**Flat air gripper for small parts**

**Who and why**
- For builders of compact assembly machines that handle small electronic and medical parts.
- Their pick heads work under low tooling, where ordinary grippers are too tall. They need a low-profile pneumatic parallel gripper.

**Performance**
- Stroke 8 mm in total, 4 mm per finger, both fingers keeping to the centre within ±0.05 mm
- Grip 19 N per finger at 0.5 MPa and 27 N at 0.7 MPa, measured 20 mm beyond the jaw face, closing or opening
- Parts up to 0.19 kg
- 120 cycles a minute
- 58 N up or down on either finger

**Limits**
- At most 40 × 36 × 21 mm without jaws, fingers open or closed
- At most 75 g

**Environment**
- Filtered air, 0.15 to 0.7 MPa; −10 to 60 °C; clean, dry cells
- The host machine deals with loss of air

**Interfaces**
- Air: two M3 fittings, both at one end, tightened to 0.5 N m. Grippers stand side by side.
- Base: two fixings 16 mm apart, M3 from below or M2.5 from above with the gripper assembled; 2.5 H9 dowels 31.6 mm apart
- Sides: two M3 each, 22 mm apart, 11 mm above the base
- Finger side: four M3 on 14 × 26 mm
- Jaws: two M2.5 across each finger, 12 mm apart; 2 H9 dowel 4 mm outboard
- Optional 4 mm round magnetic switches along both sides

**Business**
- 5,000 a year
- Factory cost aim: €60
- We are a pneumatics maker with machining, gear cutting, grinding and assembly. Regular suppliers cover castings, forgings, sections, pressings, mouldings, springs, heat treatment and coatings.

# The design

**What the grip asks for**

The hardest load is the grip itself, because it acts 20 mm above the jaw face and tries to tip the finger. The 58 N vertical load is milder.

The payload agrees with the grip. With a jaw friction of 0.2, two fingers hold 2 × 0.2 × 19 = 7.6 N against a weight of 1.9 N, a factor of four. There is no need for more than 19 N.

At 0.5 MPa a 7 mm piston gives 19.2 N, which leaves nothing for friction. An 8 mm piston gives 50.3 mm² × 0.5 = 25.1 N and leaves 6 N for seals and guide. Each finger therefore gets an 8 mm piston. It has no rod, so it pushes equally both ways.

**Two flat cylinders instead of one**

One piston for both fingers needs twice the area, an 11.3 mm bore. With 1.9 mm of metal below it, 1.1 mm above and the 8 mm that guide and fingers take, the gripper stands 22.3 mm high. The limit is 21. Two 8 mm bores side by side bring it to 19 mm.

The pistons are also racks, and a pinion between them makes their travel equal and opposite. It has 20 teeth of module 0.5, so its pitch diameter is 10 mm and the bores lie 15.8 mm apart. Thirty teeth would widen the 32 mm body to 37, past the limit.

The pinion carries only the difference between the fingers. At worst that is one piston's 35 N at 0.7 MPa, or 0.18 N m. It turns 46 degrees per stroke.

**A guide that does not eat the grip**

The piston pushes about 30 mm below the gripping point. On a plain slide 12 mm long, that couple loads each end with 2.5 times the grip. At a friction of 0.15 the drag is 0.75 N per newton of grip, and 25 N of thrust holds at most 14 N. So the fingers ride on balls.

Recirculating balls need return tracks, which cost money and length. Over 4 mm of travel the balls roll only 2 mm along the finger. Six 1.6 mm balls make a row 9.7 mm long, which fits a 12 mm finger with that travel. Plain stamped plates close the ends.

At 0.7 MPa the couple is 27 N × 30 mm = 0.81 N m. Shared over twelve balls, it puts 36 N on each end ball, or 51 N along its 45 degree contact. The drive point lies 7 mm off centre and adds 12 N. I estimate the contact pressure at about 3,000 MPa, still to be tested. That calls for hardened steel: rail and fingers are stainless 420, with raceways ground after hardening. The arches have a 0.85 mm radius, so one row takes load in every direction. Balls are gauged for 2 µm of preload.

**Reaching the piston without crossing a seal**

Even at the finger's inner end, a lug hung straight below needs a window out to about 7.5 mm from the middle. Seal, stroke and cap then need another 13.9 mm, and that end alone passes the 20 mm allowed.

So a joint plate under the finger carries a neck inward, beneath the other finger, and its lug works within 2 mm either side of the middle. The window is 8.2 mm long and the piston seals stay outside it. The neck is 1.2 mm thick and 4 mm wide. If one finger takes both pistons, 70 N on a 3.3 mm lever bends it to about 240 MPa, and the plate to about 280 MPa across the roller's hole, which hardened 420, with a yield above 1,000 MPa, carries. A 2 mm roller takes the thrust between joint and finger.

**Body and cost**

The body is extruded 6063-T6. Channel and switch grooves come with the section, undercut lips included, where a milled block pays for them 5,000 times a year. That choice serves the €60 aim. So does using one rack, one finger and one joint design on both sides, turned half round. A steel body would add about 40 g and break the mass limit. Hard anodising gives the bores their running surface.

**Air from one end**

Each port feeds its own end of one bore and the far end of the other. Two 1.6 mm galleries run under the pinion, and cross drillings at the blind end swap them over. Eight pressed balls close the drillings. One stroke sweeps 50.3 × 4 × 2 = 0.4 cm³, half of it through a gallery. In 0.25 s that is 0.4 m/s, where air lines take 10 m/s, so 1.6 mm is ample at 120 cycles a minute.

Wherever a seal or gasket passes an opening or groove, the bore widens over a 30 degree cone. There are no hoses or cables inside. A magnet in each rack works the switches, so the racks are non-magnetic 303, hard chromed for their teeth.

**Caps and stops**

Turned aluminium caps sit behind wire clips. A chamfer on each cap wedges the clip outward into its groove. Ported caps have a key against the fitting torque: 0.5 N m at 4.8 mm is 104 N on about 1 mm² of flank. Moulded urethane dampers end the stroke.

**Bought parts**

Balls, rollers, dowel pins, magnets, O-rings, U-cup piston seals, M1.6 screws and small-head M2.5 bolts are bought. The 3.8 mm bolt heads fit the 4.1 mm counterbores of a 7 mm rail.

**Assembly and service**

1. Plug balls, pinion shaft and pins are pressed into the body.
2. One cap goes into each bore, then each rack is pushed home against its damper. Both now stand closed, so dropping in the pinion times them. The other caps follow.
3. Fingers, joints, balls and plates are built up on the rail as a unit. Each joint is held inward against its roller while its screws are tightened.
4. The unit is lowered on. The body's pins enter the rail while the lugs are still 0.8 mm above the racks. Two bolts hold it.

For service, those two bolts release the whole guide, once any host bolts fitted from above are out. Clips come out with pliers.

**Check against the brief**

- Stroke: met. Dampers 26 mm apart and a 22 mm rack give 4 mm per finger.
- Grip: to be tested. Thrust is 25.1 N at 0.5 MPa and 35.2 N at 0.7 MPa, which leaves 6 and 8 N for friction.
- Payload: met if the grip is, at a jaw friction of 0.2.
- Centring ±0.05 mm: to be tested. In the grip the mesh allows ±0.02 mm and the pinion's 3.01 mm bore ±0.005 mm, and the play of the two lugs cancels. The 7.95 mm wear rings let each rack stand 0.025 mm off the middle of its bore, which the 20 degree teeth turn into another ±0.009 mm, so the grip comes to ±0.034 mm. With the fingers unloaded the lugs add ±0.01 mm. That makes ±0.044 mm and leaves only 0.006 mm for errors in teeth and sizes. Their tolerances must be added up before release; if they come to more, the mesh needs less backlash. The rollers' 2.02 mm holes could add ±0.02 mm and miss it, so both joints are screwed down pushed inward, which shifts the two fingers alike and keeps the centre. A 3.03 mm bore, 7.9 mm rings and twice the play at the lugs would come to ±0.073 mm and miss it.
- 120 cycles a minute: to be tested.
- 58 N vertical: met. The worst ball takes about 10 N, under 2,000 MPa with its preload, where ISO 76 allows bearing steel 4,200 MPa; both fingers pulled up load the two rail bolts to 17 MPa, and even class 8.8 yields only at 640 MPa.
- Size: met, 36 × 32 × 19 mm of 40 × 36 × 21. Open fingers reach 17.4 mm from the middle, inside the body's 18.
- Mass: met, about 65 g of 75.
- 0.15 MPa: to be tested. A piston has 7.5 N against an estimated 1 N of seal drag.
- Temperature: to be tested.
- Air ports: met, two M3 at one end. Grippers stand side by side, but a 4 mm switch stands 0.4 mm out of its groove and needs that gap.
- Fitting torque: met, about 100 MPa on the key, against at least 170 MPa of yield in the body.
- Mounting and jaw interfaces: met, but from above only with small-head M2.5 bolts, two of which are packed with the gripper; a standard 4.5 mm head does not enter the counterbore. The H9 holes need gauging, above all in the hardened fingers.
- Switches: the 4.2 mm grooves take them; the magnet's signal is to be tested.
- Cost: not costed; pieces and assembly time still have to be priced against the €60. The extruded body, repeated parts and simple ball rows serve it; the ground raceways work against it.

Weak spots:

- The guide has no dust cover.
- The grip lasts only as long as the pressure.
- Hardened 420 is softer than bearing steel, so the raceways need a dent test at 0.7 MPa. It must include a part that stops one finger off centre: that finger then takes both pistons, its ball loads double and the pressure nears 3,800 MPa. This stays open: what 420 carries at its hardness must be worked out, and if that is less, rail and fingers need a harder steel.
- A ball row has 0.15 mm to spare at each end. If the host runs without throttling, the dampers may give more on opening than the row can follow, and the balls then skid. The row follows 0.3 mm of finger travel; the dampers' give at full speed has to be calculated, and stiffer dampers fitted if it is more.
- On the joint's side, a jaw thread and a joint thread stop 0.5 mm apart and their drillings meet, so jaw screws must not enter more than 3 mm.

design.py (build123d, millimetres) builds the pieces and their assembly, and ends with product, the parts list, where each made piece names the folder of its shop programs. Its other words: bodies: what moves as one, the first standing still; joins: how the copies of a body hold; joints: a tree, each at 0 in the pose drawn; flexible: thin and springy; stops: copies that meet at the end of a range; couples: gears, screws, belts and cables; order: each copy with the way it comes from, and how far; show: about six seconds of the product at work; yearly: how many are made in a year; spec: the ratings, loads, sizes and flows of such a product; drives: what moves each axis; tools: tool points with their payload; tolerances: datums, sizes and fits that matter, by piece.

FILE: design.py
"""Low-profile pneumatic parallel gripper: two 8 mm bores, 8 mm stroke, axial ports. Drawn closed.

Two rack pistons lie side by side in the body, and a pinion keeps them in step. The near one drives the
right finger through a joint plate, the far one the left. Each finger rides on two rows of balls.
"""

import math

from build123d import *


HEIGHT = 19
TRAVEL = 4  # of each finger
EDGE_BREAK, LEAD_IN = 0.15, 0.3
RAMP_ANGLE = 30  # of every cone that a seal passes
DRILL_POINT = 118

# ISO metric threads: diameter, pitch, tap drill
M1_6 = (1.6, 0.35, 1.25)
M2_5 = (2.5, 0.45, 2.05)
M3 = (3, 0.5, 2.5)

# Body: the extruded section
BODY_L, BODY_W, BODY_H, BODY_R = 36, 32, 14, 0.4
CHANNEL_W, FLOOR_Z, FLOOR_R = 19, 11, 0.5
SWITCH_D, SWITCH_LIP_R, SWITCH_Y, SWITCH_Z = 4.2, 0.25, 14.4, 3  # C-slot for 4 mm round cylinder switches

# Body: cylinders
BORE_D, BORE_Y, BORE_Z = 8, 7.9, 5.9  # with the anodised coat on
RECESS_D, MID_RECESS_X, END_RECESS_XS = 8.4, 4.25, (12.25, 14.1)  # the seals pass window, pinion pocket and air holes without touching their edges
MOUTH_D, MOUTH_X = 8.5, 15.9  # wider than gasket and seals, which pass the clip groove and the key's notch freely
CAP_X, CAP_FLOAT = 13.9, 0.2  # a cap is pushed so much deeper, onto the mouth's cone, while its clip goes in
CLIP_X, CLIP_GROOVE_D, CLIP_GROOVE_W = 16.65, 8.85, 0.65
NOTCH_W, NOTCH_L, NOTCH_ANGLE = 2.6, 5.3, 45  # for a ported cap's key, up and outward from the bore
POCKET_D, POCKET_Z = 11.4, 4.7  # for the pinion
RELIEF_L, RELIEF_W, RELIEF_Y, RELIEF_DEPTH, RELIEF_R = 18.6, 2.4, 4.8, 0.6, 1.1
WINDOW_L, WINDOW_W, WINDOW_Y, WINDOW_Z, WINDOW_R = 8.2, 3.6, 7, 8.4, 1.1  # for the joint's lug

# Body: air passages. Each port feeds the gallery beside its bore; at the blind end each gallery crosses over to the other bore.
AIR_D, PLUG_D, PLUG_MOUTH, PLUG_DEPTH = 1.6, 1.7, 2.1, 0.9
CROSS_X, CROSS_Z = 13.3, 7.1
GALLERY_Y, GALLERY_Z, RISER_Y = 3.3, 2, 2.15
OPEN_END_X, OPEN_END_Z, OPEN_RISER_X = 11.4, 6.2, 10.8  # the opening drilling passes over the closing one
SHUT_MOUTH_Z, SHUT_END_Z = 8, 3.2
UNDERCUT_D, UNDERCUT_W, UNDERCUT_OFFSET = 7, 1.3, 2.25  # from a bore's port end into its gallery

# Body: mounting
MOUNT_DEPTH, MOUNT_DRILL_DEPTH, MOUNT_MOUTH = 4, 5, 3.3
TOP_PITCH_X, TOP_PITCH_Y = 14, 26
SIDE_PITCH, SIDE_Z = 22, 11
BASE_PITCH, BASE_THREAD_DEPTH, BASE_HOLE_D = 16, 6, 2.6  # M3 from below, or from above the two M2.5 bolts with 3.8 heads that are packed with the gripper
LOCATE_D, LOCATE_DEPTH, LOCATE_X, LOCATE_SLOT_L = 2.5, 2.5, 15.8, 3  # 2.5 H9, for ISO 2338 pins
LOCATE_PILOT_D = 2.15  # under the reamer, and clear of the closing drilling
H9_FIT = 0.01  # the user's locating holes and slot are cut so much over their pins, in the middle of H9

# Guide
RAIL_L, RAIL_W, RAIL_H, RAIL_CORNER = 36, 7, 4.7, 0.3
BOLT_PITCH, BOLT_L, BOLT_HEAD_D, BOLT_HEAD_H, BOLT_KEY = 31.2, 6, 3.8, 2.5, 2
BOLT_HEAD_CHAMFER, BOLT_SOCKET_DEPTH, BOLT_SOCKET_MOUTH = 0.25, 1.4, 2.4
BOLT_HOLE_D, COUNTERBORE_D, COUNTERBORE_DEPTH = 2.7, 4.1, 2.8
BOLT_THREAD_DEPTH, BOLT_DRILL_DEPTH = 4.9, 5.7
PIN_D, PIN_L, PIN_PITCH, PIN_DEPTH, PIN_RAIL_DEPTH = 2.5, 5, 23.6, 2.6, 2.6  # they enter the rail before the lugs reach the racks
PIN_PLAY, PIN_SLOT_L = 0.05, 2.9  # a hole and a slot alone place the rail, which grows in hardening
PRESS, SLIP = 0.02, 0.02  # a hole is so much under or over its pin
REAM_STOCK, REAM_RUN_OUT = 0.2, 0.6
FLAT_RUN_OUT = 0.5  # under a reamer, where the pilot hole has a flat floor
BALL_D, BALL_COUNT, BALL_GAP = 1.6, 6, 0.02
RACE_Y, RACE_Z = 3.65, 14.45
RACE_R, CONTACT_ANGLE = 0.85, 45  # gothic arch, form-ground after hardening

# Finger
FINGER_L, FINGER_W, FINGER_H, FINGER_X = 12, 17, 5.8, 6.8
FLANK_H, FINGER_CHAMFER = 5.1, 0.35
LEG_W, SADDLE_W, BRIDGE_H = 15, 7.6, 3
JAW_CHANNEL_W, JAW_CHANNEL_DEPTH = 7, 0.2
FLANK_GROOVE_Z, FLANK_GROOVE_DEPTH = 16.15, 0.15
FLANK_GROOVE_W = 0.4  # the thinnest slitting saw
JAW_PITCH, JAW_DEPTH, JAW_DRILL_DEPTH, JAW_MOUTH = 12, 3, 3.7, 3
JAW_PIN_D, JAW_PIN_DEPTH, JAW_PIN_X = 2, 2, 4  # 2 H9, for an ISO 2338 pin
ACCESS_D, ACCESS_X, ACCESS_MOUTH = 5, -2.5, 5.4

# Stopper plates and their screws
PLATE_T, PLATE_W, PLATE_TOP, PLATE_CORNER_Z, PLATE_R = 0.6, 16.6, 18.8, 14.1, 0.4
PLATE_FOOT_W, PLATE_FOOT_Z, PLATE_GAP = 14, 13.3, 0.25
PLATE_TAB_Y, PLATE_TAB_R = 3.25, 0.3  # reaches into the rail's raceway
PLATE_SCREW_PITCH, PLATE_SCREW_Z, PLATE_THREAD_DEPTH, PLATE_DRILL_DEPTH = 10, 17.2, 3, 3.6
SCREW_L, SCREW_HEAD_D, SCREW_RIM, SCREW_HOLE_D = 3, 2.4, 0.1, 1.7  # JCIS 10-70 No. 0
RECESS_L, RECESS_W, RECESS_DEPTH = 1.5, 0.35, 0.7

# Joint
JOINT_W, JOINT_T, JOINT_EDGE_Y = 4, 1.6, 8.1
JOINT_HOLE_Y, JOINT_SCREW_XS, JOINT_THREAD_DEPTH, JOINT_DRILL_DEPTH = 6.1, (0, 4), 2.3, 2.9
LUG_T, LUG_W, LUG_H, LUG_R, LUG_SHUT_X = 1.5, 2.2, 3.5, 1, -2  # the lug travels in the middle of its window, and stays clear of it while a damper gives
LUG_PLAY = 0.04  # 0.02 once the rack is plated
NECK_STEP, NECK_R = 0.4, 0.3  # the neck passes under the other finger
JOINT_SCREW_SUNK = 0.3
ROLLER_D, ROLLER_L, ROLLER_X, ROLLER_SEAT = 2, 3, -2.7, 1  # dowels the joint to the finger, shut in between them

# Rack piston and pinion
MODULE, PINION_TEETH, PRESSURE_ANGLE, RACK_GAPS = 0.5, 20, 20, 8  # the mesh runs on freely while a damper gives
BACKLASH = 0.06  # 0.04 once the rack is plated
RACK_L, RACK_D, RACK_CHAMFER, RACK_FLAT_L = 22, 7.6, 0.6, 12.2
DRIVER_SLOT_W, DRIVER_SLOT_DEPTH = 1, 0.5  # a blade pushes the rack in, its teeth toward the pinion
SEAL_X, SEAL_ROOT_D, SEAL_GROOVE_W = 7.3, 5, 1.6
SEAL_W, SEAL_HEEL_T, SEAL_HEEL_W = 1.4, 1.2, 0.55  # U-cup, open toward the air; its heel clears the bore
LIP_T, LIP_PRELOAD, LIP_CHAMFER = 0.35, 0.15, 0.25
WEAR_X, WEAR_D, WEAR_BORE, WEAR_W, WEAR_GROOVE_W, WEAR_SPLIT = 9.25, 7.95, 6.3, 1.2, 1.3, 1  # outboard of the seals; air passes the split
SLOT_DEPTH = 1.85
MAGNET_D, MAGNET_H, MAGNET_X = 3, 2, -3  # its poles lie along the bore, so a switch sees one peak
MAGNET_POCKET_L, MAGNET_POCKET_W, MAGNET_DEPTH = 4.6, 2.1, 3.2
PINION_FACE, PINION_H, HUB_D, PINION_BORE, TOOTH_LEAD_IN = 3.1, 6.15, 5.5, 3.01, 0.5
SHAFT_D, SHAFT_L, SHAFT_DEPTH = 3, 9.8, 3.6  # pressed into the body, and clear of the rail

# Caps, dampers and clips
CAP_D, CAP_SPIGOT_D, CAP_T, CAP_LAND = 8.4, 7.9, 3.1, 0.55
CAP_WEDGE, WEDGE_ARC = 0.33, 280  # this chamfer presses the clip into its groove; it runs out beside a key
GASKET_BORE, GASKET_CORD, GASKET_GROOVE_W = 6.4, 1, 1.3
BOSS_D, BOSS_FLATS, PORT_MOUTH = 5.6, 5, 3.2  # port M3 x 0.5
KEY_W, KEY_REACH, KEY_R = 2.4, 5.4, 1  # holds the cap against the 0.5 N m of a fitting
DAMPER_D, DAMPER_BORE, DAMPER_T, DAMPER_SLOT_W, DAMPER_SLOT_DEPTH = 5, 2.6, 1.8, 1.2, 0.6  # urethane of 90 Shore A
DAMPER_SEAT_D, DAMPER_SEAT_DEPTH = 4.7, 0.9
DAMPER_RING_D, DAMPER_RING_W = 5.1, 0.5  # the damper swells into this undercut
CLIP_WIRE, CLIP_ARC, CLIP_EAR_R, CLIP_EAR_ANGLE, CLIP_EAR_L, CLIP_EAR_TILT = 0.5, 260, 0.9, 60, 0.5, 45

# Worked out from the sizes above
FINGER_Z = HEIGHT - FINGER_H
RAIL_TOP = FLOOR_Z + RAIL_H
PITCH_R = MODULE * PINION_TEETH / 2
RACK_PITCH, RACK_PITCH_Y = math.pi * MODULE, BORE_Y - PITCH_R
RACK_X = -TRAVEL / 2
LUG_X, SLOT_X = LUG_SHUT_X - FINGER_X, LUG_SHUT_X - RACK_X
CLIP_SEAT_X = CLIP_X + CLIP_GROOVE_W - CLIP_WIRE / 2
CLIP_R = (CLIP_GROOVE_D - CLIP_WIRE) / 2
BOSS_TOP = BODY_L / 2 - CAP_X
ROLLER_DEPTH = ROLLER_L - ROLLER_SEAT + 0.1
PLATE_SINK_D = SCREW_HEAD_D + 2 * SCREW_RIM
JOINT_SINK_D = PLATE_SINK_D + 2 * JOINT_SCREW_SUNK
ARCH_OFFSET = Vector(RACE_R - BALL_D / 2, 0).rotate(Axis.Z, CONTACT_ANGLE)  # from a flank's centre to the ball's
SIDES = (1, -1)


def ramp(d):
    """The length of the cone from the cylinder's bore to diameter d."""
    return (d - BORE_D) / 2 / math.tan(math.radians(RAMP_ANGLE))


def drilling(mouth, end):
    """The plane at a drilling's mouth, and its depth."""
    outward = Vector(mouth) - Vector(end)
    return Plane(mouth, z_dir=outward), outward.length


CROSS_DRILLINGS = [
    drilling((-CROSS_X, -BODY_W / 2, CROSS_Z), (-OPEN_END_X, RISER_Y, OPEN_END_Z)),  # through the near bore to the far riser: opens
    drilling((-CROSS_X, BODY_W / 2, SHUT_MOUTH_Z), (-CROSS_X, -RISER_Y, SHUT_END_Z)),  # through the far bore to the near riser: closes
]
RISERS = [drilling((x, y, 0), (x, y, z)) for x, y, z in ((-OPEN_RISER_X, RISER_Y, OPEN_END_Z), (-CROSS_X, -RISER_Y, SHUT_END_Z))]  # each cuts the side of its gallery
GALLERIES = [drilling((end * BODY_L / 2, side * GALLERY_Y, GALLERY_Z), (0, side * GALLERY_Y, GALLERY_Z)) for end in SIDES for side in SIDES]  # drilled from both ends
DRILLINGS = CROSS_DRILLINGS + RISERS + GALLERIES
UNDERCUTS = [Vector(CROSS_X, side * BORE_Y, BORE_Z) + Vector(0, side * (GALLERY_Y - BORE_Y), GALLERY_Z - BORE_Z).normalized() * UNDERCUT_OFFSET for side in SIDES]
CAP_PLANES = [Plane((end * CAP_X, side * BORE_Y, BORE_Z), x_dir=Vector(0, 0, 1).rotate(Axis.X, -side * NOTCH_ANGLE), z_dir=(end, 0, 0))
              for end in SIDES for side in (-1, 1)]  # the two ported caps first; +X is the way of the key and of the clip's gap
CAP_CONE = [(d, MOUTH_X + CAP_FLOAT + ramp(d) - CAP_X) for d in (CAP_SPIGOT_D, CAP_D)]  # (diameter, height) where it begins and ends


def point_length(d):
    return d / 2 / math.tan(math.radians(DRILL_POINT / 2))


class SteppedHole(BasePartObject):
    """A hole down from the work plane in steps of (diameter, depth), with a 90 degree mouth and a drill point."""

    def __init__(self, *steps, mouth=None, flat=False):
        first_d, (last_d, last_depth) = steps[0][0], steps[-1]
        outline = [(0, 0), (mouth / 2, 0), (first_d / 2, (mouth - first_d) / 2)] if mouth else [(0, 0), (first_d / 2, 0)]
        for (d, depth), (next_d, _) in zip(steps, steps[1:]):
            outline += [(d / 2, depth), (next_d / 2, depth)]
        outline += [(last_d / 2, last_depth), (0, last_depth + (0 if flat else point_length(last_d)))]
        section = Face(Wire.make_polygon([(r, 0, -depth) for r, depth in outline]))
        super().__init__(Solid.revolve(section, 360, Axis.Z), mode=Mode.SUBTRACT)


class TappedHole(SteppedHole):
    def __init__(self, thread, depth, drill_depth, mouth=None):
        super().__init__((thread[0], depth), (thread[2], drill_depth), mouth=mouth)


class ReamedHole(SteppedHole):
    """A hole for a pin of diameter d, reamed to d + fit; the pin stops on the step to the drilled part."""

    def __init__(self, d, fit, depth, drill_depth=None, flat=False):
        run_out = FLAT_RUN_OUT if flat else REAM_RUN_OUT
        super().__init__((d + fit, depth), (d - REAM_STOCK, drill_depth or depth + run_out), mouth=d + 2 * EDGE_BREAK, flat=flat)


def race_section(z, into):
    """Both raceways at height z; their roots point away from the middle (into = 1) or toward it (-1)."""
    with BuildSketch(Plane.YZ) as races:
        for flank, mode in zip(SIDES, (Mode.ADD, Mode.INTERSECT)):
            with Locations((RACE_Y - into * ARCH_OFFSET.X, z - flank * ARCH_OFFSET.Y)):
                Circle(RACE_R, mode=mode)
        mirror(about=Plane.YZ)
    return races.sketch


def body_section(floor_z=FLOOR_Z):
    with BuildSketch(Plane.YZ) as section:
        Rectangle(BODY_W, BODY_H, align=(Align.CENTER, Align.MIN))
        with Locations((0, floor_z)):
            Rectangle(CHANNEL_W, BODY_H, align=(Align.CENTER, Align.MIN), mode=Mode.SUBTRACT)
        fillet([v for v in section.vertices() if not math.isclose(v.Y, floor_z)], BODY_R)
        fillet([v for v in section.vertices() if math.isclose(v.Y, floor_z)], FLOOR_R)
        with Locations(*[(side * SWITCH_Y, SWITCH_Z) for side in SIDES]):
            Circle(SWITCH_D / 2, mode=Mode.SUBTRACT)
        fillet([v for v in section.vertices() if math.isclose(abs(v.X), BODY_W / 2) and abs(v.Y - SWITCH_Z) < SWITCH_D / 2], SWITCH_LIP_R)
    return section.sketch


def make_body():
    end, (inner, outer) = BODY_L / 2, END_RECESS_XS
    bore_r, recess_r, mouth_r, groove_r = BORE_D / 2, RECESS_D / 2, MOUTH_D / 2, CLIP_GROOVE_D / 2
    with BuildPart() as body:
        extrude(body_section(), amount=end, both=True)

        # Cylinders, from each mouth inward: clip groove, lead-in, gasket seat, end recess, running bore, middle recess
        for side in SIDES:
            with BuildSketch(Plane((0, side * BORE_Y, BORE_Z))):
                Polygon((0, 0), (end, 0), (end, mouth_r + LEAD_IN), (end - LEAD_IN, mouth_r),
                        (CLIP_X + CLIP_GROOVE_W, mouth_r), (CLIP_X + CLIP_GROOVE_W, groove_r), (CLIP_X, groove_r), (CLIP_X, mouth_r),
                        (MOUTH_X + ramp(MOUTH_D), mouth_r), (MOUTH_X, bore_r),
                        (outer + ramp(RECESS_D), bore_r), (outer, recess_r), (inner, recess_r), (inner - ramp(RECESS_D), bore_r),
                        (MID_RECESS_X + ramp(RECESS_D), bore_r), (MID_RECESS_X, recess_r), (0, recess_r), align=None)
                mirror(about=Plane.YZ)
            revolve(axis=Axis((0, side * BORE_Y, BORE_Z), (1, 0, 0)), mode=Mode.SUBTRACT)

        with BuildSketch(*[cap.offset(CLIP_X - CAP_X) for cap in CAP_PLANES[:2]]):
            SlotCenterPoint((NOTCH_L / 2, 0), (NOTCH_L, 0), NOTCH_W)
        extrude(amount=end - CLIP_X, mode=Mode.SUBTRACT)

        # Channel floor: pinion pocket, reliefs and windows
        floor = Plane.XY.offset(FLOOR_Z)
        with Locations(floor):
            SteppedHole((POCKET_D, FLOOR_Z - POCKET_Z), mouth=POCKET_D + 2 * LEAD_IN, flat=True)
        with BuildSketch(floor), GridLocations(0, 2 * RELIEF_Y, 1, 2):
            RectangleRounded(RELIEF_L, RELIEF_W, RELIEF_R)
        extrude(amount=-RELIEF_DEPTH, mode=Mode.SUBTRACT)
        with BuildSketch(floor), GridLocations(0, 2 * WINDOW_Y, 1, 2):
            RectangleRounded(WINDOW_L, WINDOW_W, WINDOW_R)
        extrude(amount=WINDOW_Z - FLOOR_Z, mode=Mode.SUBTRACT)
        with Locations((0, 0, POCKET_Z)):
            ReamedHole(SHAFT_D, -PRESS, SHAFT_DEPTH, flat=True)
        with Locations(floor):
            with GridLocations(BOLT_PITCH, 0, 2, 1):
                TappedHole(M2_5, BOLT_THREAD_DEPTH, BOLT_DRILL_DEPTH, M2_5[0] + 2 * EDGE_BREAK)
            with GridLocations(PIN_PITCH, 0, 2, 1):
                ReamedHole(PIN_D, -PRESS, PIN_DEPTH, flat=True)

        # Mounting threads in shoulders, sides and base
        with Locations((0, 0, BODY_H)), GridLocations(TOP_PITCH_X, TOP_PITCH_Y, 2, 2):
            TappedHole(M3, MOUNT_DEPTH, MOUNT_DRILL_DEPTH, MOUNT_MOUTH)
        for side in SIDES:
            with Locations(Plane((0, side * BODY_W / 2, SIDE_Z), x_dir=(1, 0, 0), z_dir=(0, side, 0))), GridLocations(SIDE_PITCH, 0, 2, 1):
                TappedHole(M3, MOUNT_DEPTH, MOUNT_DRILL_DEPTH, MOUNT_MOUTH)
        with Locations(Plane((0, 0, 0), x_dir=(1, 0, 0), z_dir=(0, 0, -1))):
            with GridLocations(BASE_PITCH, 0, 2, 1):
                SteppedHole((M3[0], BASE_THREAD_DEPTH), (BASE_HOLE_D, FLOOR_Z), mouth=MOUNT_MOUTH)
            with Locations((-LOCATE_X, 0)):
                SteppedHole((LOCATE_D + H9_FIT, LOCATE_DEPTH), (LOCATE_PILOT_D, LOCATE_DEPTH + FLAT_RUN_OUT), mouth=LOCATE_D + 2 * EDGE_BREAK, flat=True)
        with BuildSketch(), Locations((LOCATE_X, 0)):
            SlotOverall(LOCATE_SLOT_L, LOCATE_D + H9_FIT)
        extrude(amount=LOCATE_DEPTH, mode=Mode.SUBTRACT)

        # Air: the drillings, each with a cone for its plug, and the undercuts
        for mouth, depth in DRILLINGS:
            with Locations(mouth.offset(PLUG_DEPTH)):
                SteppedHole((AIR_D, depth + PLUG_DEPTH), mouth=PLUG_MOUTH + 2 * PLUG_DEPTH)
        with BuildSketch(*[Plane(centre, z_dir=(1, 0, 0)) for centre in UNDERCUTS]):
            Circle(UNDERCUT_D / 2)
        extrude(amount=UNDERCUT_W / 2, both=True, mode=Mode.SUBTRACT)
    return body.part


def make_guide_rail():
    with BuildPart() as rail:
        Box(RAIL_L, RAIL_W, RAIL_H, align=(Align.CENTER, Align.CENTER, Align.MIN))
        chamfer(rail.edges().filter_by(Axis.Z), RAIL_CORNER)
        chamfer(rail.edges().filter_by(Plane.XY), EDGE_BREAK)
        extrude(race_section(RACE_Z - FLOOR_Z, -1), amount=RAIL_L / 2, both=True, mode=Mode.SUBTRACT)
        for pitch in (BOLT_PITCH, BASE_PITCH):
            with Locations((0, 0, RAIL_H)), GridLocations(pitch, 0, 2, 1):
                SteppedHole((COUNTERBORE_D, COUNTERBORE_DEPTH), (BOLT_HOLE_D, RAIL_H), mouth=COUNTERBORE_D + 2 * EDGE_BREAK)
        with BuildSketch():
            with Locations((PIN_PITCH / 2, 0)):
                Circle((PIN_D + PIN_PLAY) / 2)
            with Locations((-PIN_PITCH / 2, 0)):
                SlotOverall(PIN_SLOT_L, PIN_D + PIN_PLAY)
        extrude(amount=PIN_RAIL_DEPTH, mode=Mode.SUBTRACT)
        chamfer(rail.edges(Select.LAST).group_by(Axis.Z)[0], LEAD_IN)
    return rail.part


def make_finger():
    """The right finger: +X points outboard, z = 0 is the underside of its legs."""
    with BuildPart() as finger:
        Box(FINGER_L, FINGER_W, FINGER_H, align=(Align.CENTER, Align.CENTER, Align.MIN))
        chamfer(finger.edges().filter_by(Axis.X).group_by(Axis.Z)[-1], FINGER_CHAMFER)
        chamfer(finger.edges().filter_by(Plane.YZ).filter_by(lambda edge: edge.center().Z > 0), EDGE_BREAK)
        with BuildSketch(Plane.YZ):
            Rectangle(SADDLE_W, FINGER_H - BRIDGE_H, align=(Align.CENTER, Align.MIN))
            with GridLocations((FINGER_W + LEG_W) / 2, 0, 2, 1):
                Rectangle((FINGER_W - LEG_W) / 2, 2 * (FINGER_H - FLANK_H))
            with Locations((0, FLANK_GROOVE_Z - FINGER_Z)), GridLocations(FINGER_W, 0, 2, 1):
                Rectangle(2 * FLANK_GROOVE_DEPTH, FLANK_GROOVE_W)
            with Locations((0, FINGER_H)):
                Trapezoid(JAW_CHANNEL_W, JAW_CHANNEL_DEPTH, 45, rotation=180, align=(Align.CENTER, Align.MIN))
            with Locations((0, FINGER_H - FLANK_H)), GridLocations(FINGER_W, 0, 2, 1):
                RegularPolygon(EDGE_BREAK, 4)
        extrude(amount=FINGER_L / 2, both=True, mode=Mode.SUBTRACT)
        extrude(race_section(RACE_Z - FINGER_Z, 1), amount=FINGER_L / 2, both=True, mode=Mode.SUBTRACT)

        # Jaw face
        with Locations((0, 0, FINGER_H)), GridLocations(0, JAW_PITCH, 1, 2):
            TappedHole(M2_5, JAW_DEPTH, JAW_DRILL_DEPTH, JAW_MOUTH)
        with Locations((ACCESS_X, 0, FINGER_H - JAW_CHANNEL_DEPTH)):
            SteppedHole((ACCESS_D, BRIDGE_H), mouth=ACCESS_MOUTH, flat=True)
        with Locations((JAW_PIN_X, 0, FINGER_H - JAW_CHANNEL_DEPTH)):
            ReamedHole(JAW_PIN_D, H9_FIT, JAW_PIN_DEPTH, drill_depth=BRIDGE_H)

        # Fixings for the stopper plates and the joint
        for end in SIDES:
            with Locations(Plane((end * FINGER_L / 2, 0, PLATE_SCREW_Z - FINGER_Z), x_dir=(0, 1, 0), z_dir=(end, 0, 0))):
                with GridLocations(PLATE_SCREW_PITCH, 0, 2, 1):
                    TappedHole(M1_6, PLATE_THREAD_DEPTH, PLATE_DRILL_DEPTH)
        with Locations(Location((0, -JOINT_HOLE_Y, 0), (180, 0, 0))):
            with Locations((ROLLER_X, 0)):
                ReamedHole(ROLLER_D, SLIP, ROLLER_DEPTH)
            with Locations(*[(x, 0) for x in JOINT_SCREW_XS]):
                TappedHole(M1_6, JOINT_THREAD_DEPTH, JOINT_DRILL_DEPTH)
    return finger.part


def plate_corners():
    """The right half of a stopper plate as (across, height above the foot, corner radius), from the top round to the rail."""
    inner, tab = RAIL_W / 2 + PLATE_GAP, RAIL_W / 2 + PLATE_GAP - PLATE_TAB_Y
    corners = [(PLATE_W / 2, PLATE_TOP, PLATE_R), (PLATE_W / 2, PLATE_CORNER_Z, PLATE_R), (PLATE_FOOT_W / 2, PLATE_FOOT_Z, PLATE_R),
               (inner, PLATE_FOOT_Z, PLATE_TAB_R), (inner, RACE_Z - tab - PLATE_TAB_R / 2, PLATE_TAB_R),
               (PLATE_TAB_Y, RACE_Z - PLATE_TAB_R / 2, PLATE_TAB_R), (PLATE_TAB_Y, RACE_Z + PLATE_TAB_R / 2, PLATE_TAB_R),
               (inner, RACE_Z + tab + PLATE_TAB_R / 2, PLATE_TAB_R), (inner, RAIL_TOP + PLATE_GAP, PLATE_TAB_R)]
    return [(y, z - PLATE_FOOT_Z, r) for y, z, r in corners]


def make_stopper_plate():
    """Lies flat; z = 0 bears on the finger."""
    half = plate_corners()
    corners = [(-x, y, r) for x, y, r in half] + half[::-1]
    with BuildPart() as plate:
        with BuildSketch() as outline:
            Polygon(*[(x, y) for x, y, _ in corners], align=None)
            for x, y, r in corners:
                fillet(outline.vertices().sort_by_distance((x, y, 0))[0], r)
        extrude(amount=PLATE_T)
        fillet(plate.edges().filter_by(Plane.XY), EDGE_BREAK)
        with Locations((0, PLATE_SCREW_Z - PLATE_FOOT_Z, PLATE_T)), GridLocations(PLATE_SCREW_PITCH, 0, 2, 1):
            CounterSinkHole(SCREW_HOLE_D / 2, PLATE_SINK_D / 2, counter_sink_angle=90)
    return plate.part


def make_joint():
    """In the finger's own frame: its top face bears under the near leg, and the lug hangs from a neck beyond the inner end."""
    neck_end = LUG_X - LUG_T / 2
    with BuildPart() as joint:
        with BuildSketch(Plane.XZ.offset(JOINT_EDGE_Y)) as profile:
            with Locations((neck_end, 0)):
                Rectangle(FINGER_L / 2 - neck_end, JOINT_T, align=(Align.MIN, Align.MAX))
                Rectangle(LUG_T, JOINT_T + LUG_H, align=(Align.MIN, Align.MAX))
            with Locations((-FINGER_L / 2, 0)):
                RectangleRounded(FINGER_L, 2 * NECK_STEP, NECK_R, align=(Align.MAX, Align.CENTER), mode=Mode.SUBTRACT)
            fillet(profile.vertices().sort_by_distance((LUG_X + LUG_T / 2, -JOINT_T, 0))[0], LUG_R)
            chamfer(profile.vertices().group_by(Axis.Y)[0], LEAD_IN)
        extrude(amount=-JOINT_W)
        with Locations((0, LUG_W - JOINT_EDGE_Y, -JOINT_T)):
            Box(2 * FINGER_L, JOINT_W, LUG_H, align=(Align.CENTER, Align.MIN, Align.MAX), mode=Mode.SUBTRACT)
        with Locations((ROLLER_X, -JOINT_HOLE_Y, 0)):
            ReamedHole(ROLLER_D, SLIP, ROLLER_SEAT, drill_depth=JOINT_T + LUG_R)
        with Locations(*[Location((x, -JOINT_HOLE_Y, -JOINT_T), (180, 0, 0)) for x in JOINT_SCREW_XS]):
            SteppedHole((SCREW_HOLE_D, JOINT_T), mouth=JOINT_SINK_D, flat=True)
    return joint.part


def make_rack_piston():
    """Along X, with its teeth toward +Y, the lug's slot on top and the magnet's pocket toward the switch; -X goes in first."""
    lean = math.tan(math.radians(PRESSURE_ANGLE))
    tip_y, root_y = RACK_PITCH_Y + MODULE, RACK_PITCH_Y - 1.25 * MODULE
    with BuildPart() as rack:
        with BuildSketch() as section:
            Rectangle(RACK_L, RACK_D / 2, align=(Align.CENTER, Align.MIN))
            chamfer(section.vertices().group_by(Axis.Y)[-1], RACK_CHAMFER)
            for x, root_d, width in ((SEAL_X, SEAL_ROOT_D, SEAL_GROOVE_W), (WEAR_X, WEAR_BORE, WEAR_GROOVE_W)):
                with Locations((x, root_d / 2), (-x, root_d / 2)):
                    Rectangle(width, RACK_D, align=(Align.CENTER, Align.MIN), mode=Mode.SUBTRACT)
        revolve(axis=Axis.X)
        with BuildSketch():
            with Locations((0, tip_y)):
                Rectangle(RACK_FLAT_L, RACK_D, align=(Align.CENTER, Align.MIN))
            at_tip, at_root = RACK_PITCH / 4 + MODULE * lean, RACK_PITCH / 4 - 1.25 * MODULE * lean
            with GridLocations(RACK_PITCH, 0, RACK_GAPS, 1):
                Polygon((-at_root, root_y), (at_root, root_y), (at_tip, tip_y), (-at_tip, tip_y), align=None)
        extrude(amount=RACK_D, both=True, mode=Mode.SUBTRACT)
        with BuildSketch(Plane.XZ):
            with Locations((SLOT_X, RACK_D / 2)):
                Rectangle(LUG_T + LUG_PLAY, 2 * SLOT_DEPTH)
                RegularPolygon((LUG_T + LUG_PLAY) / 2 + LEAD_IN, 4)
            with Locations((RACK_L / 2, 0)):
                Rectangle(2 * DRIVER_SLOT_DEPTH, DRIVER_SLOT_W)
        extrude(amount=RACK_D, both=True, mode=Mode.SUBTRACT)
        with BuildSketch(Plane.XZ.offset(RACK_D / 2)), Locations((MAGNET_X, 0)):
            SlotOverall(MAGNET_POCKET_L, MAGNET_POCKET_W, rotation=90)
        extrude(amount=-MAGNET_DEPTH, mode=Mode.SUBTRACT)
    return rack.part


def tooth_flank():
    """Points of one involute flank, from the base circle to the tip, of a tooth that lies on +X."""
    pressure = math.radians(PRESSURE_ANGLE)
    base_r, tip_r = PITCH_R * math.cos(pressure), PITCH_R + MODULE
    half = (RACK_PITCH / 2 - BACKLASH) / (2 * PITCH_R) + math.tan(pressure) - pressure
    rolls = [math.sqrt((tip_r / base_r) ** 2 - 1) * k / 5 for k in range(6)]
    return [Vector(base_r * math.hypot(1, t), 0).rotate(Axis.Z, math.degrees(half - t + math.atan(t))) for t in rolls]


def make_pinion():
    root_r, flank = PITCH_R - 1.25 * MODULE, tooth_flank()
    other = [Vector(p.X, -p.Y) for p in flank]
    with BuildSketch() as tooth:
        with BuildLine():
            Spline(*other)
            ThreePointArc(other[-1], (PITCH_R + MODULE, 0), flank[-1])
            Spline(*flank[::-1])
            Polyline(flank[0], flank[0] / 2, other[0] / 2, other[0])
        make_face()
    with BuildPart() as pinion:
        with BuildSketch():
            Circle(root_r)
            with PolarLocations(0, PINION_TEETH):
                add(tooth.sketch)
        extrude(amount=PINION_FACE)
        with BuildSketch(Plane.XZ), Locations((PITCH_R + MODULE, 0)):
            RegularPolygon(TOOTH_LEAD_IN, 4)
        revolve(axis=Axis.Z, mode=Mode.SUBTRACT)
        Cylinder(HUB_D / 2, PINION_H, align=(Align.CENTER, Align.CENTER, Align.MIN))
        Hole(PINION_BORE / 2)
        chamfer(pinion.edges().filter_by(GeomType.CIRCLE).filter_by(lambda edge: edge.radius < root_r / 2), LEAD_IN)
    return pinion.part


def cap_section():
    """Half the section that both caps share; z = 0 faces the piston."""
    with BuildSketch(Plane.XZ) as section:
        Polygon((0, 0), (CAP_SPIGOT_D / 2, 0), *[(d / 2, z) for d, z in CAP_CONE], (CAP_D / 2, CAP_T), (0, CAP_T), align=None)
        chamfer(section.vertices().sort_by_distance((CAP_SPIGOT_D / 2, 0, 0))[0], LEAD_IN)
        with Locations((GASKET_BORE / 2, CAP_LAND)):
            Rectangle(CAP_D, GASKET_GROOVE_W, align=Align.MIN, mode=Mode.SUBTRACT)
        Rectangle(DAMPER_SEAT_D / 2, DAMPER_SEAT_DEPTH, align=Align.MIN, mode=Mode.SUBTRACT)
        with Locations((0, DAMPER_SEAT_DEPTH)):
            Rectangle(DAMPER_RING_D / 2, DAMPER_RING_W, align=(Align.MIN, Align.MAX), mode=Mode.SUBTRACT)
    return section.sketch


def make_blind_cap():
    with BuildPart() as cap:
        revolve(cap_section(), axis=Axis.Z)
        chamfer(cap.edges().group_by(Axis.Z)[-1], CAP_WEDGE)
    return cap.part


def make_ported_cap():
    with BuildPart() as cap:
        revolve(cap_section(), axis=Axis.Z)
        with BuildSketch(Plane.XZ.rotated((0, 0, 180 - WEDGE_ARC / 2))):
            Polygon((CAP_D / 2, CAP_T - CAP_WEDGE), (CAP_D / 2, CAP_T), (CAP_D / 2 - CAP_WEDGE, CAP_T), align=None)
        revolve(axis=Axis.Z, revolution_arc=WEDGE_ARC, mode=Mode.SUBTRACT)
        with BuildSketch(Plane.XY.offset(CAP_T)) as boss:
            Circle(BOSS_D / 2)
            Rectangle(BOSS_D, BOSS_FLATS, mode=Mode.INTERSECT)
            Rectangle(KEY_REACH, KEY_W, align=(Align.MIN, Align.CENTER))
            fillet(boss.vertices().sort_by_distance((BOSS_D / 2, 0, 0))[:2], KEY_R)
            Circle(KEY_REACH, mode=Mode.INTERSECT)
        extrude(amount=BOSS_TOP - CAP_T)
        with Locations((0, 0, BOSS_TOP)):
            SteppedHole((M3[0], BOSS_TOP), mouth=PORT_MOUTH, flat=True)
    return cap.part


def make_head_damper():
    """The slot lets air pass while the piston rests on it."""
    with BuildPart() as damper:
        with BuildSketch():
            Circle(DAMPER_D / 2)
            Circle(DAMPER_BORE / 2, mode=Mode.SUBTRACT)
        extrude(amount=DAMPER_T)
        chamfer(damper.edges().group_by(Axis.Z)[0].sort_by(SortBy.RADIUS)[-1], EDGE_BREAK)
        with Locations((0, 0, DAMPER_T)):
            Box(DAMPER_SLOT_W, 2 * DAMPER_D, 2 * DAMPER_SLOT_DEPTH, mode=Mode.SUBTRACT)
    return damper.part


def make_wear_ring():
    with BuildPart() as ring:
        with BuildSketch():
            Circle(WEAR_D / 2)
            Circle(WEAR_BORE / 2, mode=Mode.SUBTRACT)
            Rectangle(WEAR_D, WEAR_SPLIT, align=(Align.MIN, Align.CENTER), mode=Mode.SUBTRACT)
        extrude(amount=WEAR_W / 2, both=True)
    return ring.part


def clip_path():
    """An open ring about Z with its gap toward +X; both ends are turned in and up, clear of the cap, for pliers."""
    with BuildLine() as path:
        ring = CenterArc((0, 0), CLIP_R, 180 - CLIP_ARC / 2, CLIP_ARC)
        for at, way in ((0, -1), (1, 1)):
            start, onward = ring @ at, (ring % at) * way
            inward = (-start).normalized().rotate(Axis((0, 0, 0), ring % at), CLIP_EAR_TILT)
            bend = Axis(start + inward * CLIP_EAR_R, onward.cross(inward))
            ear = TangentArc(start, bend.position - (inward * CLIP_EAR_R).rotate(Axis((0, 0, 0), bend.direction), CLIP_EAR_ANGLE), tangent=onward)
            Line(ear @ 1, ear @ 1 + (ear % 1) * CLIP_EAR_L)
    return Wire(path.edges())


def make_clip():
    path = clip_path()
    with BuildPart() as clip:
        with BuildSketch(Plane(path @ 0, z_dir=path % 0)):
            Circle(CLIP_WIRE / 2)
        sweep(path=path)
    return clip.part


# Bought parts


def make_rail_bolt():
    with BuildPart() as bolt:
        Cylinder(BOLT_HEAD_D / 2, BOLT_HEAD_H, align=(Align.CENTER, Align.CENTER, Align.MIN))
        Cylinder(M2_5[0] / 2, BOLT_L, align=(Align.CENTER, Align.CENTER, Align.MAX))
        ends = bolt.edges().filter_by(GeomType.CIRCLE).sort_by(Axis.Z)
        chamfer([ends[0], ends[-1]], BOLT_HEAD_CHAMFER)
        with BuildSketch(Plane.XY.offset(BOLT_HEAD_H)):
            RegularPolygon(BOLT_KEY / 2, 6, major_radius=False)
        extrude(amount=-BOLT_SOCKET_DEPTH, mode=Mode.SUBTRACT)
        with Locations((0, 0, BOLT_HEAD_H)):
            Cone(0, BOLT_SOCKET_MOUTH / 2, BOLT_SOCKET_MOUTH / 2, align=(Align.CENTER, Align.CENTER, Align.MAX), mode=Mode.SUBTRACT)
    return bolt.part


def make_small_screw():
    """z = 0 is the top of its head."""
    head_r, shank_r = SCREW_HEAD_D / 2, M1_6[0] / 2
    with BuildPart() as screw:
        with BuildSketch(Plane.XZ):
            Polygon((0, 0), (0, -SCREW_L), (shank_r - EDGE_BREAK, -SCREW_L), (shank_r, EDGE_BREAK - SCREW_L),
                    (shank_r, shank_r - head_r - SCREW_RIM), (head_r, -SCREW_RIM), (head_r, 0), align=None)
        revolve(axis=Axis.Z)
        for wing in (Plane.XZ, Plane.YZ):
            with BuildSketch(wing):
                Polygon((-RECESS_L / 2, 0), (-RECESS_W, -RECESS_DEPTH), (RECESS_W, -RECESS_DEPTH), (RECESS_L / 2, 0), align=None)
            extrude(amount=RECESS_W / 2, both=True, mode=Mode.SUBTRACT)
    return screw.part


def make_pin(d, length, edge=0.2):
    with BuildPart() as pin:
        Cylinder(d / 2, length, align=(Align.CENTER, Align.CENTER, Align.MIN))
        chamfer(pin.edges().filter_by(GeomType.CIRCLE), edge)
    return pin.part


def make_ball(d):
    with BuildPart() as ball:
        Sphere(d / 2)
    return ball.part


def make_o_ring(bore, cord):
    with BuildPart() as ring:
        Torus((bore + cord) / 2, cord / 2)
    return ring.part


def make_piston_seal():
    """With both lips as they stand free; it opens toward +Z."""
    middle, half = (BORE_D + SEAL_ROOT_D) / 4, SEAL_W / 2
    lip = (BORE_D - SEAL_ROOT_D) / 4 + LIP_PRELOAD
    side = [(SEAL_HEEL_T / 2, -half), (lip, half - LIP_CHAMFER), (lip - LIP_PRELOAD, half), (lip - LIP_T, half), (SEAL_HEEL_T / 2 - LIP_T, SEAL_HEEL_W - half)]
    with BuildPart() as seal:
        with BuildSketch(Plane.XZ):
            Polygon(*[(middle + r, z) for r, z in side], *[(middle - r, z) for r, z in reversed(side)], align=None)
        revolve(axis=Axis.Z)
    return seal.part

# Places. The left finger and the far rack are the right and the near one, turned half round about Z.
HALVES = [Location(), Rot(0, 0, 180)]
FINGERS = [half * Pos(FINGER_X, 0, FINGER_Z) for half in HALVES]
RACKS = [half * Pos(RACK_X, -BORE_Y, BORE_Z) for half in HALVES]
PLATES = [finger * Plane((end * FINGER_L / 2, 0, PLATE_FOOT_Z - FINGER_Z), x_dir=(0, end, 0), z_dir=(end, 0, 0)).location
          for finger in FINGERS for end in (-1, 1)]
PLATE_SCREWS = [plate * Pos(side * PLATE_SCREW_PITCH / 2, PLATE_SCREW_Z - PLATE_FOOT_Z, PLATE_T) for plate in PLATES for side in SIDES]
JOINT_SCREWS = [finger * Location((x, -JOINT_HOLE_Y, JOINT_SCREW_SUNK - JOINT_T), (180, 0, 0)) for finger in FINGERS for x in JOINT_SCREW_XS]
BALL_STEP = BALL_D + BALL_GAP
FIRST_BALL_X = TRAVEL / 4 - (BALL_COUNT - 1) * BALL_STEP / 2  # as the finger opens, its rows roll back in it by half its travel
BALLS = [finger * Pos(FIRST_BALL_X + k * BALL_STEP, side * RACE_Y, RACE_Z - FINGER_Z) for finger in FINGERS for side in SIDES for k in range(BALL_COUNT)]
CAPS = [plane.location for plane in CAP_PLANES]
PLUGS = [mouth.offset(-PLUG_DEPTH) for mouth, _ in DRILLINGS]

if __name__ == "__main__":
    body, rail, finger, plate, joint = make_body(), make_guide_rail(), make_finger(), make_stopper_plate(), make_joint()
    rack, pinion, wear_ring = make_rack_piston(), make_pinion(), make_wear_ring()
    ported_cap, blind_cap, damper, clip = make_ported_cap(), make_blind_cap(), make_head_damper(), make_clip()
    bolt, screw, guide_ball, plug = make_rail_bolt(), make_small_screw(), make_ball(BALL_D), make_ball(PLUG_D)
    pin, roller, shaft, magnet = make_pin(PIN_D, PIN_L), make_pin(ROLLER_D, ROLLER_L, EDGE_BREAK), make_pin(SHAFT_D, SHAFT_L), make_pin(MAGNET_D, MAGNET_H, EDGE_BREAK)
    seal, gasket = make_piston_seal(), make_o_ring(GASKET_BORE, GASKET_CORD)
    assembly = Compound(children=[
        Location() * body,  # Body-1
        *[Pos(place.origin) * plug for place in PLUGS],  # Plug ball
        Pos(0, 0, POCKET_Z - SHAFT_DEPTH) * shaft,  # Needle roller-1
        *[Pos(end * PIN_PITCH / 2, 0, FLOOR_Z - PIN_DEPTH) * pin for end in SIDES],  # Parallel pin
        Location((0, 0, POCKET_Z), (0, 0, math.degrees((RACK_X + RACK_PITCH / 2) / PITCH_R))) * pinion,  # Pinion-1
        *[place * rack for place in RACKS],  # Rack piston
        *[place * Location((end * SEAL_X, 0, 0), (0, end * 90, 0)) * seal for place in RACKS for end in SIDES],  # Piston seal
        *[place * Location((end * WEAR_X, 0, 0), (0, 90, 0)) * wear_ring for place in RACKS for end in SIDES],  # Wear ring
        *[place * Location((MAGNET_X - MAGNET_H / 2, MAGNET_DEPTH - (RACK_D + MAGNET_D) / 2, 0), (0, 90, 0)) * magnet for place in RACKS],  # Magnet
        *[place * ported_cap for place in CAPS[:2]],  # Ported cap
        *[place * blind_cap for place in CAPS[2:]],  # Blind cap
        *[place * Pos(0, 0, CAP_LAND + GASKET_GROOVE_W / 2) * gasket for place in CAPS],  # Cap gasket
        *[place * Location((0, 0, DAMPER_SEAT_DEPTH), (180, 0, 0)) * damper for place in CAPS],  # Head damper
        *[place * Pos(0, 0, CLIP_SEAT_X - CAP_X) * clip for place in CAPS],  # Clip
        Pos(0, 0, FLOOR_Z) * rail,  # Guide rail-1
        *[Pos(end * BOLT_PITCH / 2, 0, RAIL_TOP - COUNTERBORE_DEPTH) * bolt for end in SIDES],  # Rail bolt
        *[place * finger for place in FINGERS],  # Finger
        *[place * guide_ball for place in BALLS],  # Guide ball
        *[place * plate for place in PLATES],  # Stopper plate
        *[place * joint for place in FINGERS],  # Joint
        *[place * Pos(ROLLER_X, -JOINT_HOLE_Y, -ROLLER_SEAT) * roller for place in FINGERS],  # Roller
        *[place * screw for place in PLATE_SCREWS],  # Stopper screw
        *[place * screw for place in JOINT_SCREWS],  # Joint screw
    ])


def copies(piece, count, group=0):
    """The names of the group-th run of count copies."""
    return [f"{piece}-{group * count + k + 1}" for k in range(count)]


def put(names, way=None, travel=15):
    step = {"put": [names] if isinstance(names, str) else names}
    return step | {"from": list(way), "travel": travel} if way else step


def moving_half(k):
    counts = {"Finger": 1, "Stopper plate": 2, "Stopper screw": 4, "Guide ball": 2 * BALL_COUNT, "Joint": 1, "Joint screw": 2, "Roller": 1,
              "Rack piston": 1, "Piston seal": 2, "Wear ring": 2, "Magnet": 1}
    return [name for piece, count in counts.items() for name in copies(piece, count, k)]


def rack_steps(k):
    out, name = SIDES[k], f"rack {k + 1}"
    steps = [put(f"Rack piston-{k + 1}"), put(f"Magnet-{k + 1}", (0, -out, 0), 8)]
    for piece in ("Piston seal", "Wear ring"):
        steps += [put(ring, (out * end, 0, 0), 8) for ring, end in zip(copies(piece, 2, k), SIDES)]
    return [{"group": name, "steps": steps}, put("@" + name, (out, 0, 0), BODY_L)]  # greased, and pushed home against the damper of the cap that is already in


def cap_steps(k):
    out, name = SIDES[k // 2], f"cap {k + 1}"
    steps = [put(CAP_NAMES[k]), put(f"Head damper-{k + 1}", (-out, 0, 0), 5), put(f"Cap gasket-{k + 1}", (-out, 0, 0), 5)]
    return [{"group": name, "steps": steps}, put("@" + name, (out, 0, 0), 10), put(f"Clip-{k + 1}", (out, 0, 0), 6)]


def finger_group(k):
    inward = (-SIDES[k], 0, 0)
    return {"group": f"finger {k + 1}", "steps": [
        put(f"Joint-{k + 1}"), put(f"Roller-{k + 1}", UP, 6), put(f"Finger-{k + 1}", UP, 8), put(copies("Joint screw", 2, k), DOWN, 8),
        put(f"Stopper plate-{2 * k + 1}", inward, 6), put(copies("Stopper screw", 2, 2 * k), inward, 6)]}


def guide_steps(k):
    outward, balls = (SIDES[k], 0, 0), copies("Guide ball", 2 * BALL_COUNT, k)
    return [put(f"@finger {k + 1}", outward, 22), *[put(balls[n::BALL_COUNT], outward, 18) for n in range(BALL_COUNT)],
            put(f"Stopper plate-{2 * k + 2}", outward, 10), put(copies("Stopper screw", 2, 2 * k + 1), outward, 10)]


UP, DOWN = (0, 0, 1), (0, 0, -1)
CAP_NAMES = copies("Ported cap", 2) + copies("Blind cap", 2)
GRIP_N, PEAK_GRIP_N, GRIP_DISTANCE = 19, 27, 20  # each finger, at 0.5 and 0.7 MPa
BAR, THRUST_N = 7, 25  # the highest supply; one piston at 0.5 MPa
H9 = [-H9_FIT, 0.025 - H9_FIT]  # ISO 286 up to 3 mm, from the size as drawn
SMALL_SCREW = {"bought": "low-head countersunk screw JCIS 10-70 No. 0, M1.6x3, pre-coated with thread locker", "material": "stainless steel 304", "finish": "stainless steel",
               "threads": [{"male": True, "d": M1_6[0], "pitch": M1_6[1], "from": [0, 0, -0.5], "to": [0, 0, -SCREW_L]}]}

product = {
    "name": "Low-profile pneumatic parallel gripper, 8 mm bore, 8 mm stroke",
    "yearly": 5000,
    "pieces": {
        "Body": {"folder": "body", "material": "aluminium 6063-T6", "finish": "anodised aluminium"},
        "Guide rail": {"folder": "guide_rail", "material": "stainless steel 420", "finish": "stainless steel"},
        "Finger": {"folder": "finger", "material": "stainless steel 420", "finish": "stainless steel"},
        "Stopper plate": {"folder": "stopper_plate", "material": "stainless steel 304", "finish": "stainless steel"},
        "Joint": {"folder": "joint", "material": "stainless steel 420", "finish": "stainless steel"},
        "Rack piston": {"folder": "rack_piston", "material": "stainless steel 303", "finish": "chrome"},
        "Pinion": {"folder": "pinion", "material": "case-hardening steel 16MnCr5", "finish": "steel"},
        "Ported cap": {"folder": "ported_cap", "material": "aluminium 6061-T6", "finish": "anodised aluminium"},
        "Blind cap": {"folder": "blind_cap", "material": "aluminium 6061-T6", "finish": "anodised aluminium"},
        "Head damper": {"folder": "head_damper", "material": "TPU", "finish": "#c9a65a rubber"},
        "Wear ring": {"folder": "wear_ring", "material": "acetal (POM)", "finish": "white plastic", "flexible": True},
        "Clip": {"folder": "clip", "material": "stainless spring steel 301", "finish": "stainless steel", "flexible": True},
        "Rail bolt": {"bought": "small-head socket cap screw M2.5x6, pre-coated with thread locker", "material": "alloy steel 42CrMo4", "finish": "zinc steel",
                      "threads": [{"male": True, "d": M2_5[0], "pitch": M2_5[1], "from": [0, 0, 0], "to": [0, 0, -BOLT_L]}]},
        "Stopper screw": SMALL_SCREW,
        "Joint screw": SMALL_SCREW,
        "Guide ball": {"bought": f"bearing ball {BALL_D}, ISO 3290 G5, picked from gauges 1 um apart for 2 um of preload", "material": "bearing steel 100Cr6", "finish": "chrome"},
        "Plug ball": {"bought": f"BALL {PLUG_D}"},
        "Parallel pin": {"bought": f"ISO2338 {PIN_D}x{PIN_L}", "finish": "stainless steel"},
        "Roller": {"bought": f"cylindrical roller {ROLLER_D} x {ROLLER_L}", "material": "bearing steel 100Cr6", "finish": "steel"},
        "Needle roller": {"bought": f"needle roller DIN 5402 {SHAFT_D} x {SHAFT_L}", "material": "bearing steel 100Cr6", "finish": "steel"},
        "Magnet": {"bought": f"MAGNET {MAGNET_D}x{MAGNET_H}"},
        "Piston seal": {"bought": f"low-friction pneumatic U-cup piston seal {BORE_D} x {SEAL_ROOT_D} x {SEAL_W}, 70 Shore A", "material": "rubber NBR", "finish": "black rubber"},
        "Cap gasket": {"bought": f"ORING {GASKET_BORE}x{GASKET_CORD}", "material": "rubber NBR"},
    },
    "tolerances": {
        "Body": {"features": [{"at": [-LOCATE_X, 0, LOCATE_DEPTH / 2], "size": H9}, {"at": [LOCATE_X + LOCATE_SLOT_L / 2, 0, LOCATE_DEPTH / 2], "size": H9}]},
        "Finger": {"features": [{"at": [JAW_PIN_X, 0, FINGER_H - JAW_CHANNEL_DEPTH - JAW_PIN_DEPTH / 2], "size": H9}]},
    },
    "bodies": {"body": ["Body-1"], "right finger": moving_half(0), "left finger": moving_half(1), "pinion": ["Pinion-1"]},
    "joins": [
        *[[name, "Body-1", "press"] for name in copies("Plug ball", len(PLUGS)) + copies("Parallel pin", 2) + ["Needle roller-1"]],
        *[[f"Magnet-{n}", f"Rack piston-{n}", "glue"] for n in (1, 2)],
        *[[ring, f"Rack piston-{k + 1}", "snap"] for k in (0, 1) for ring in copies("Wear ring", 2, k)],
        *[[name, cap, "press"] for name, cap in zip(copies("Head damper", 4), CAP_NAMES)],
        *[[name, "Body-1", "snap"] for name in copies("Clip", 4)],
        # A blind cap is no press fit: only the squeeze of its gasket keeps it from turning
        *[[gasket, seat, "press"] for gasket, cap in zip(copies("Cap gasket", 2, 1), copies("Blind cap", 2)) for seat in (cap, "Body-1")],
    ],
    "joints": [
        {"name": "right finger", "type": "slide", "on": "body", "moves": "right finger", "at": [FINGER_X, 0, RACE_Z], "axis": [1, 0, 0], "range": [0, TRAVEL]},
        {"name": "pinion", "type": "hinge", "on": "body", "moves": "pinion", "at": [0, 0, BORE_Z], "axis": [0, 0, 1]},
        {"name": "left finger", "type": "slide", "on": "body", "moves": "left finger", "at": [-FINGER_X, 0, RACE_Z], "axis": [-1, 0, 0], "range": [0, TRAVEL]},
    ],
    "couples": [
        {"follows": "pinion", "drive": "right finger", "ratio": math.degrees(1 / PITCH_R), "between": ["Pinion-1", "Rack piston-1"]},
        {"follows": "left finger", "drive": "pinion", "ratio": math.radians(PITCH_R), "between": ["Rack piston-2", "Pinion-1"]},
    ],
    "stops": [
        {"joint": "right finger", "at": 0, "between": ["Rack piston-1", "Head damper-3"]},
        {"joint": "right finger", "at": TRAVEL, "between": ["Rack piston-1", "Head damper-1"]},
        {"joint": "left finger", "at": 0, "between": ["Rack piston-2", "Head damper-2"]},
        {"joint": "left finger", "at": TRAVEL, "between": ["Rack piston-2", "Head damper-4"]},
    ],
    # Supply: air at 0.15 to 0.7 MPa from the host's five-port valve; the far port opens, the near port closes. There are no electrics.
    "drives": [{"joint": "right finger", "by": ["Body-1", "Rack piston-1"], "rated": GRIP_N, "peak": PEAK_GRIP_N, "speed": 16}],
    "tools": [{"on": "Finger-1", "at": [0, 0, HEIGHT + GRIP_DISTANCE], "payload_kg": 0.19}],
    "order": [
        put("Body-1"),
        *[put(name, place.z_dir, 6) for name, place in zip(copies("Plug ball", len(PLUGS)), PLUGS)],
        put("Needle roller-1", UP), put(copies("Parallel pin", 2), UP, 8),
        # Both racks stand at the closed end of their stroke when the pinion drops in, which times them
        *cap_steps(2), *cap_steps(1), *rack_steps(0), *rack_steps(1), put("Pinion-1", UP), *cap_steps(0), *cap_steps(3),
        finger_group(0), finger_group(1),
        {"group": "guide", "steps": [put("Guide rail-1"), *guide_steps(0), *guide_steps(1)]},
        put("@guide", UP), put(copies("Rail bolt", 2), UP),
    ],
    "show": [step for _ in range(3) for to in (TRAVEL, 0) for step in ({"move": {"right finger": to}, "seconds": 0.6}, {"move": {"right finger": to}, "seconds": 0.4})],
    "spec": {
        "size": [BODY_L, BODY_W, HEIGHT], "grams": 65,
        "mates": [["Ported cap-1", "M3"], ["Ported cap-2", "M3"], ["Body-1", "M3"], ["Finger-1", "M2.5"], ["Finger-2", "M2.5"]],
        "work": [{"drive": "right finger", "by": "fluid", "out": "left finger", "travel": TRAVEL, "newtons": GRIP_N, "rated": THRUST_N}],
        "loads": [{"on": "Finger-1", "newtons": 58, "way": [0, 0, -1]}, {"on": "Finger-2", "newtons": 58, "way": [0, 0, 1]}, {"in": "Body-1", "bar": BAR},
                  {"on": "Finger-1", "newtons": PEAK_GRIP_N, "way": [1, 0, 0], "at": [FINGER_X, 0, HEIGHT + GRIP_DISTANCE]}],
        "flows": [{"of": "air", "bar": BAR, "in": [CAP_X + CAP_T, side * BORE_Y, BORE_Z], "out": [-CAP_X, -side * BORE_Y, BORE_Z], "bore": 1} for side in SIDES],
    },
}
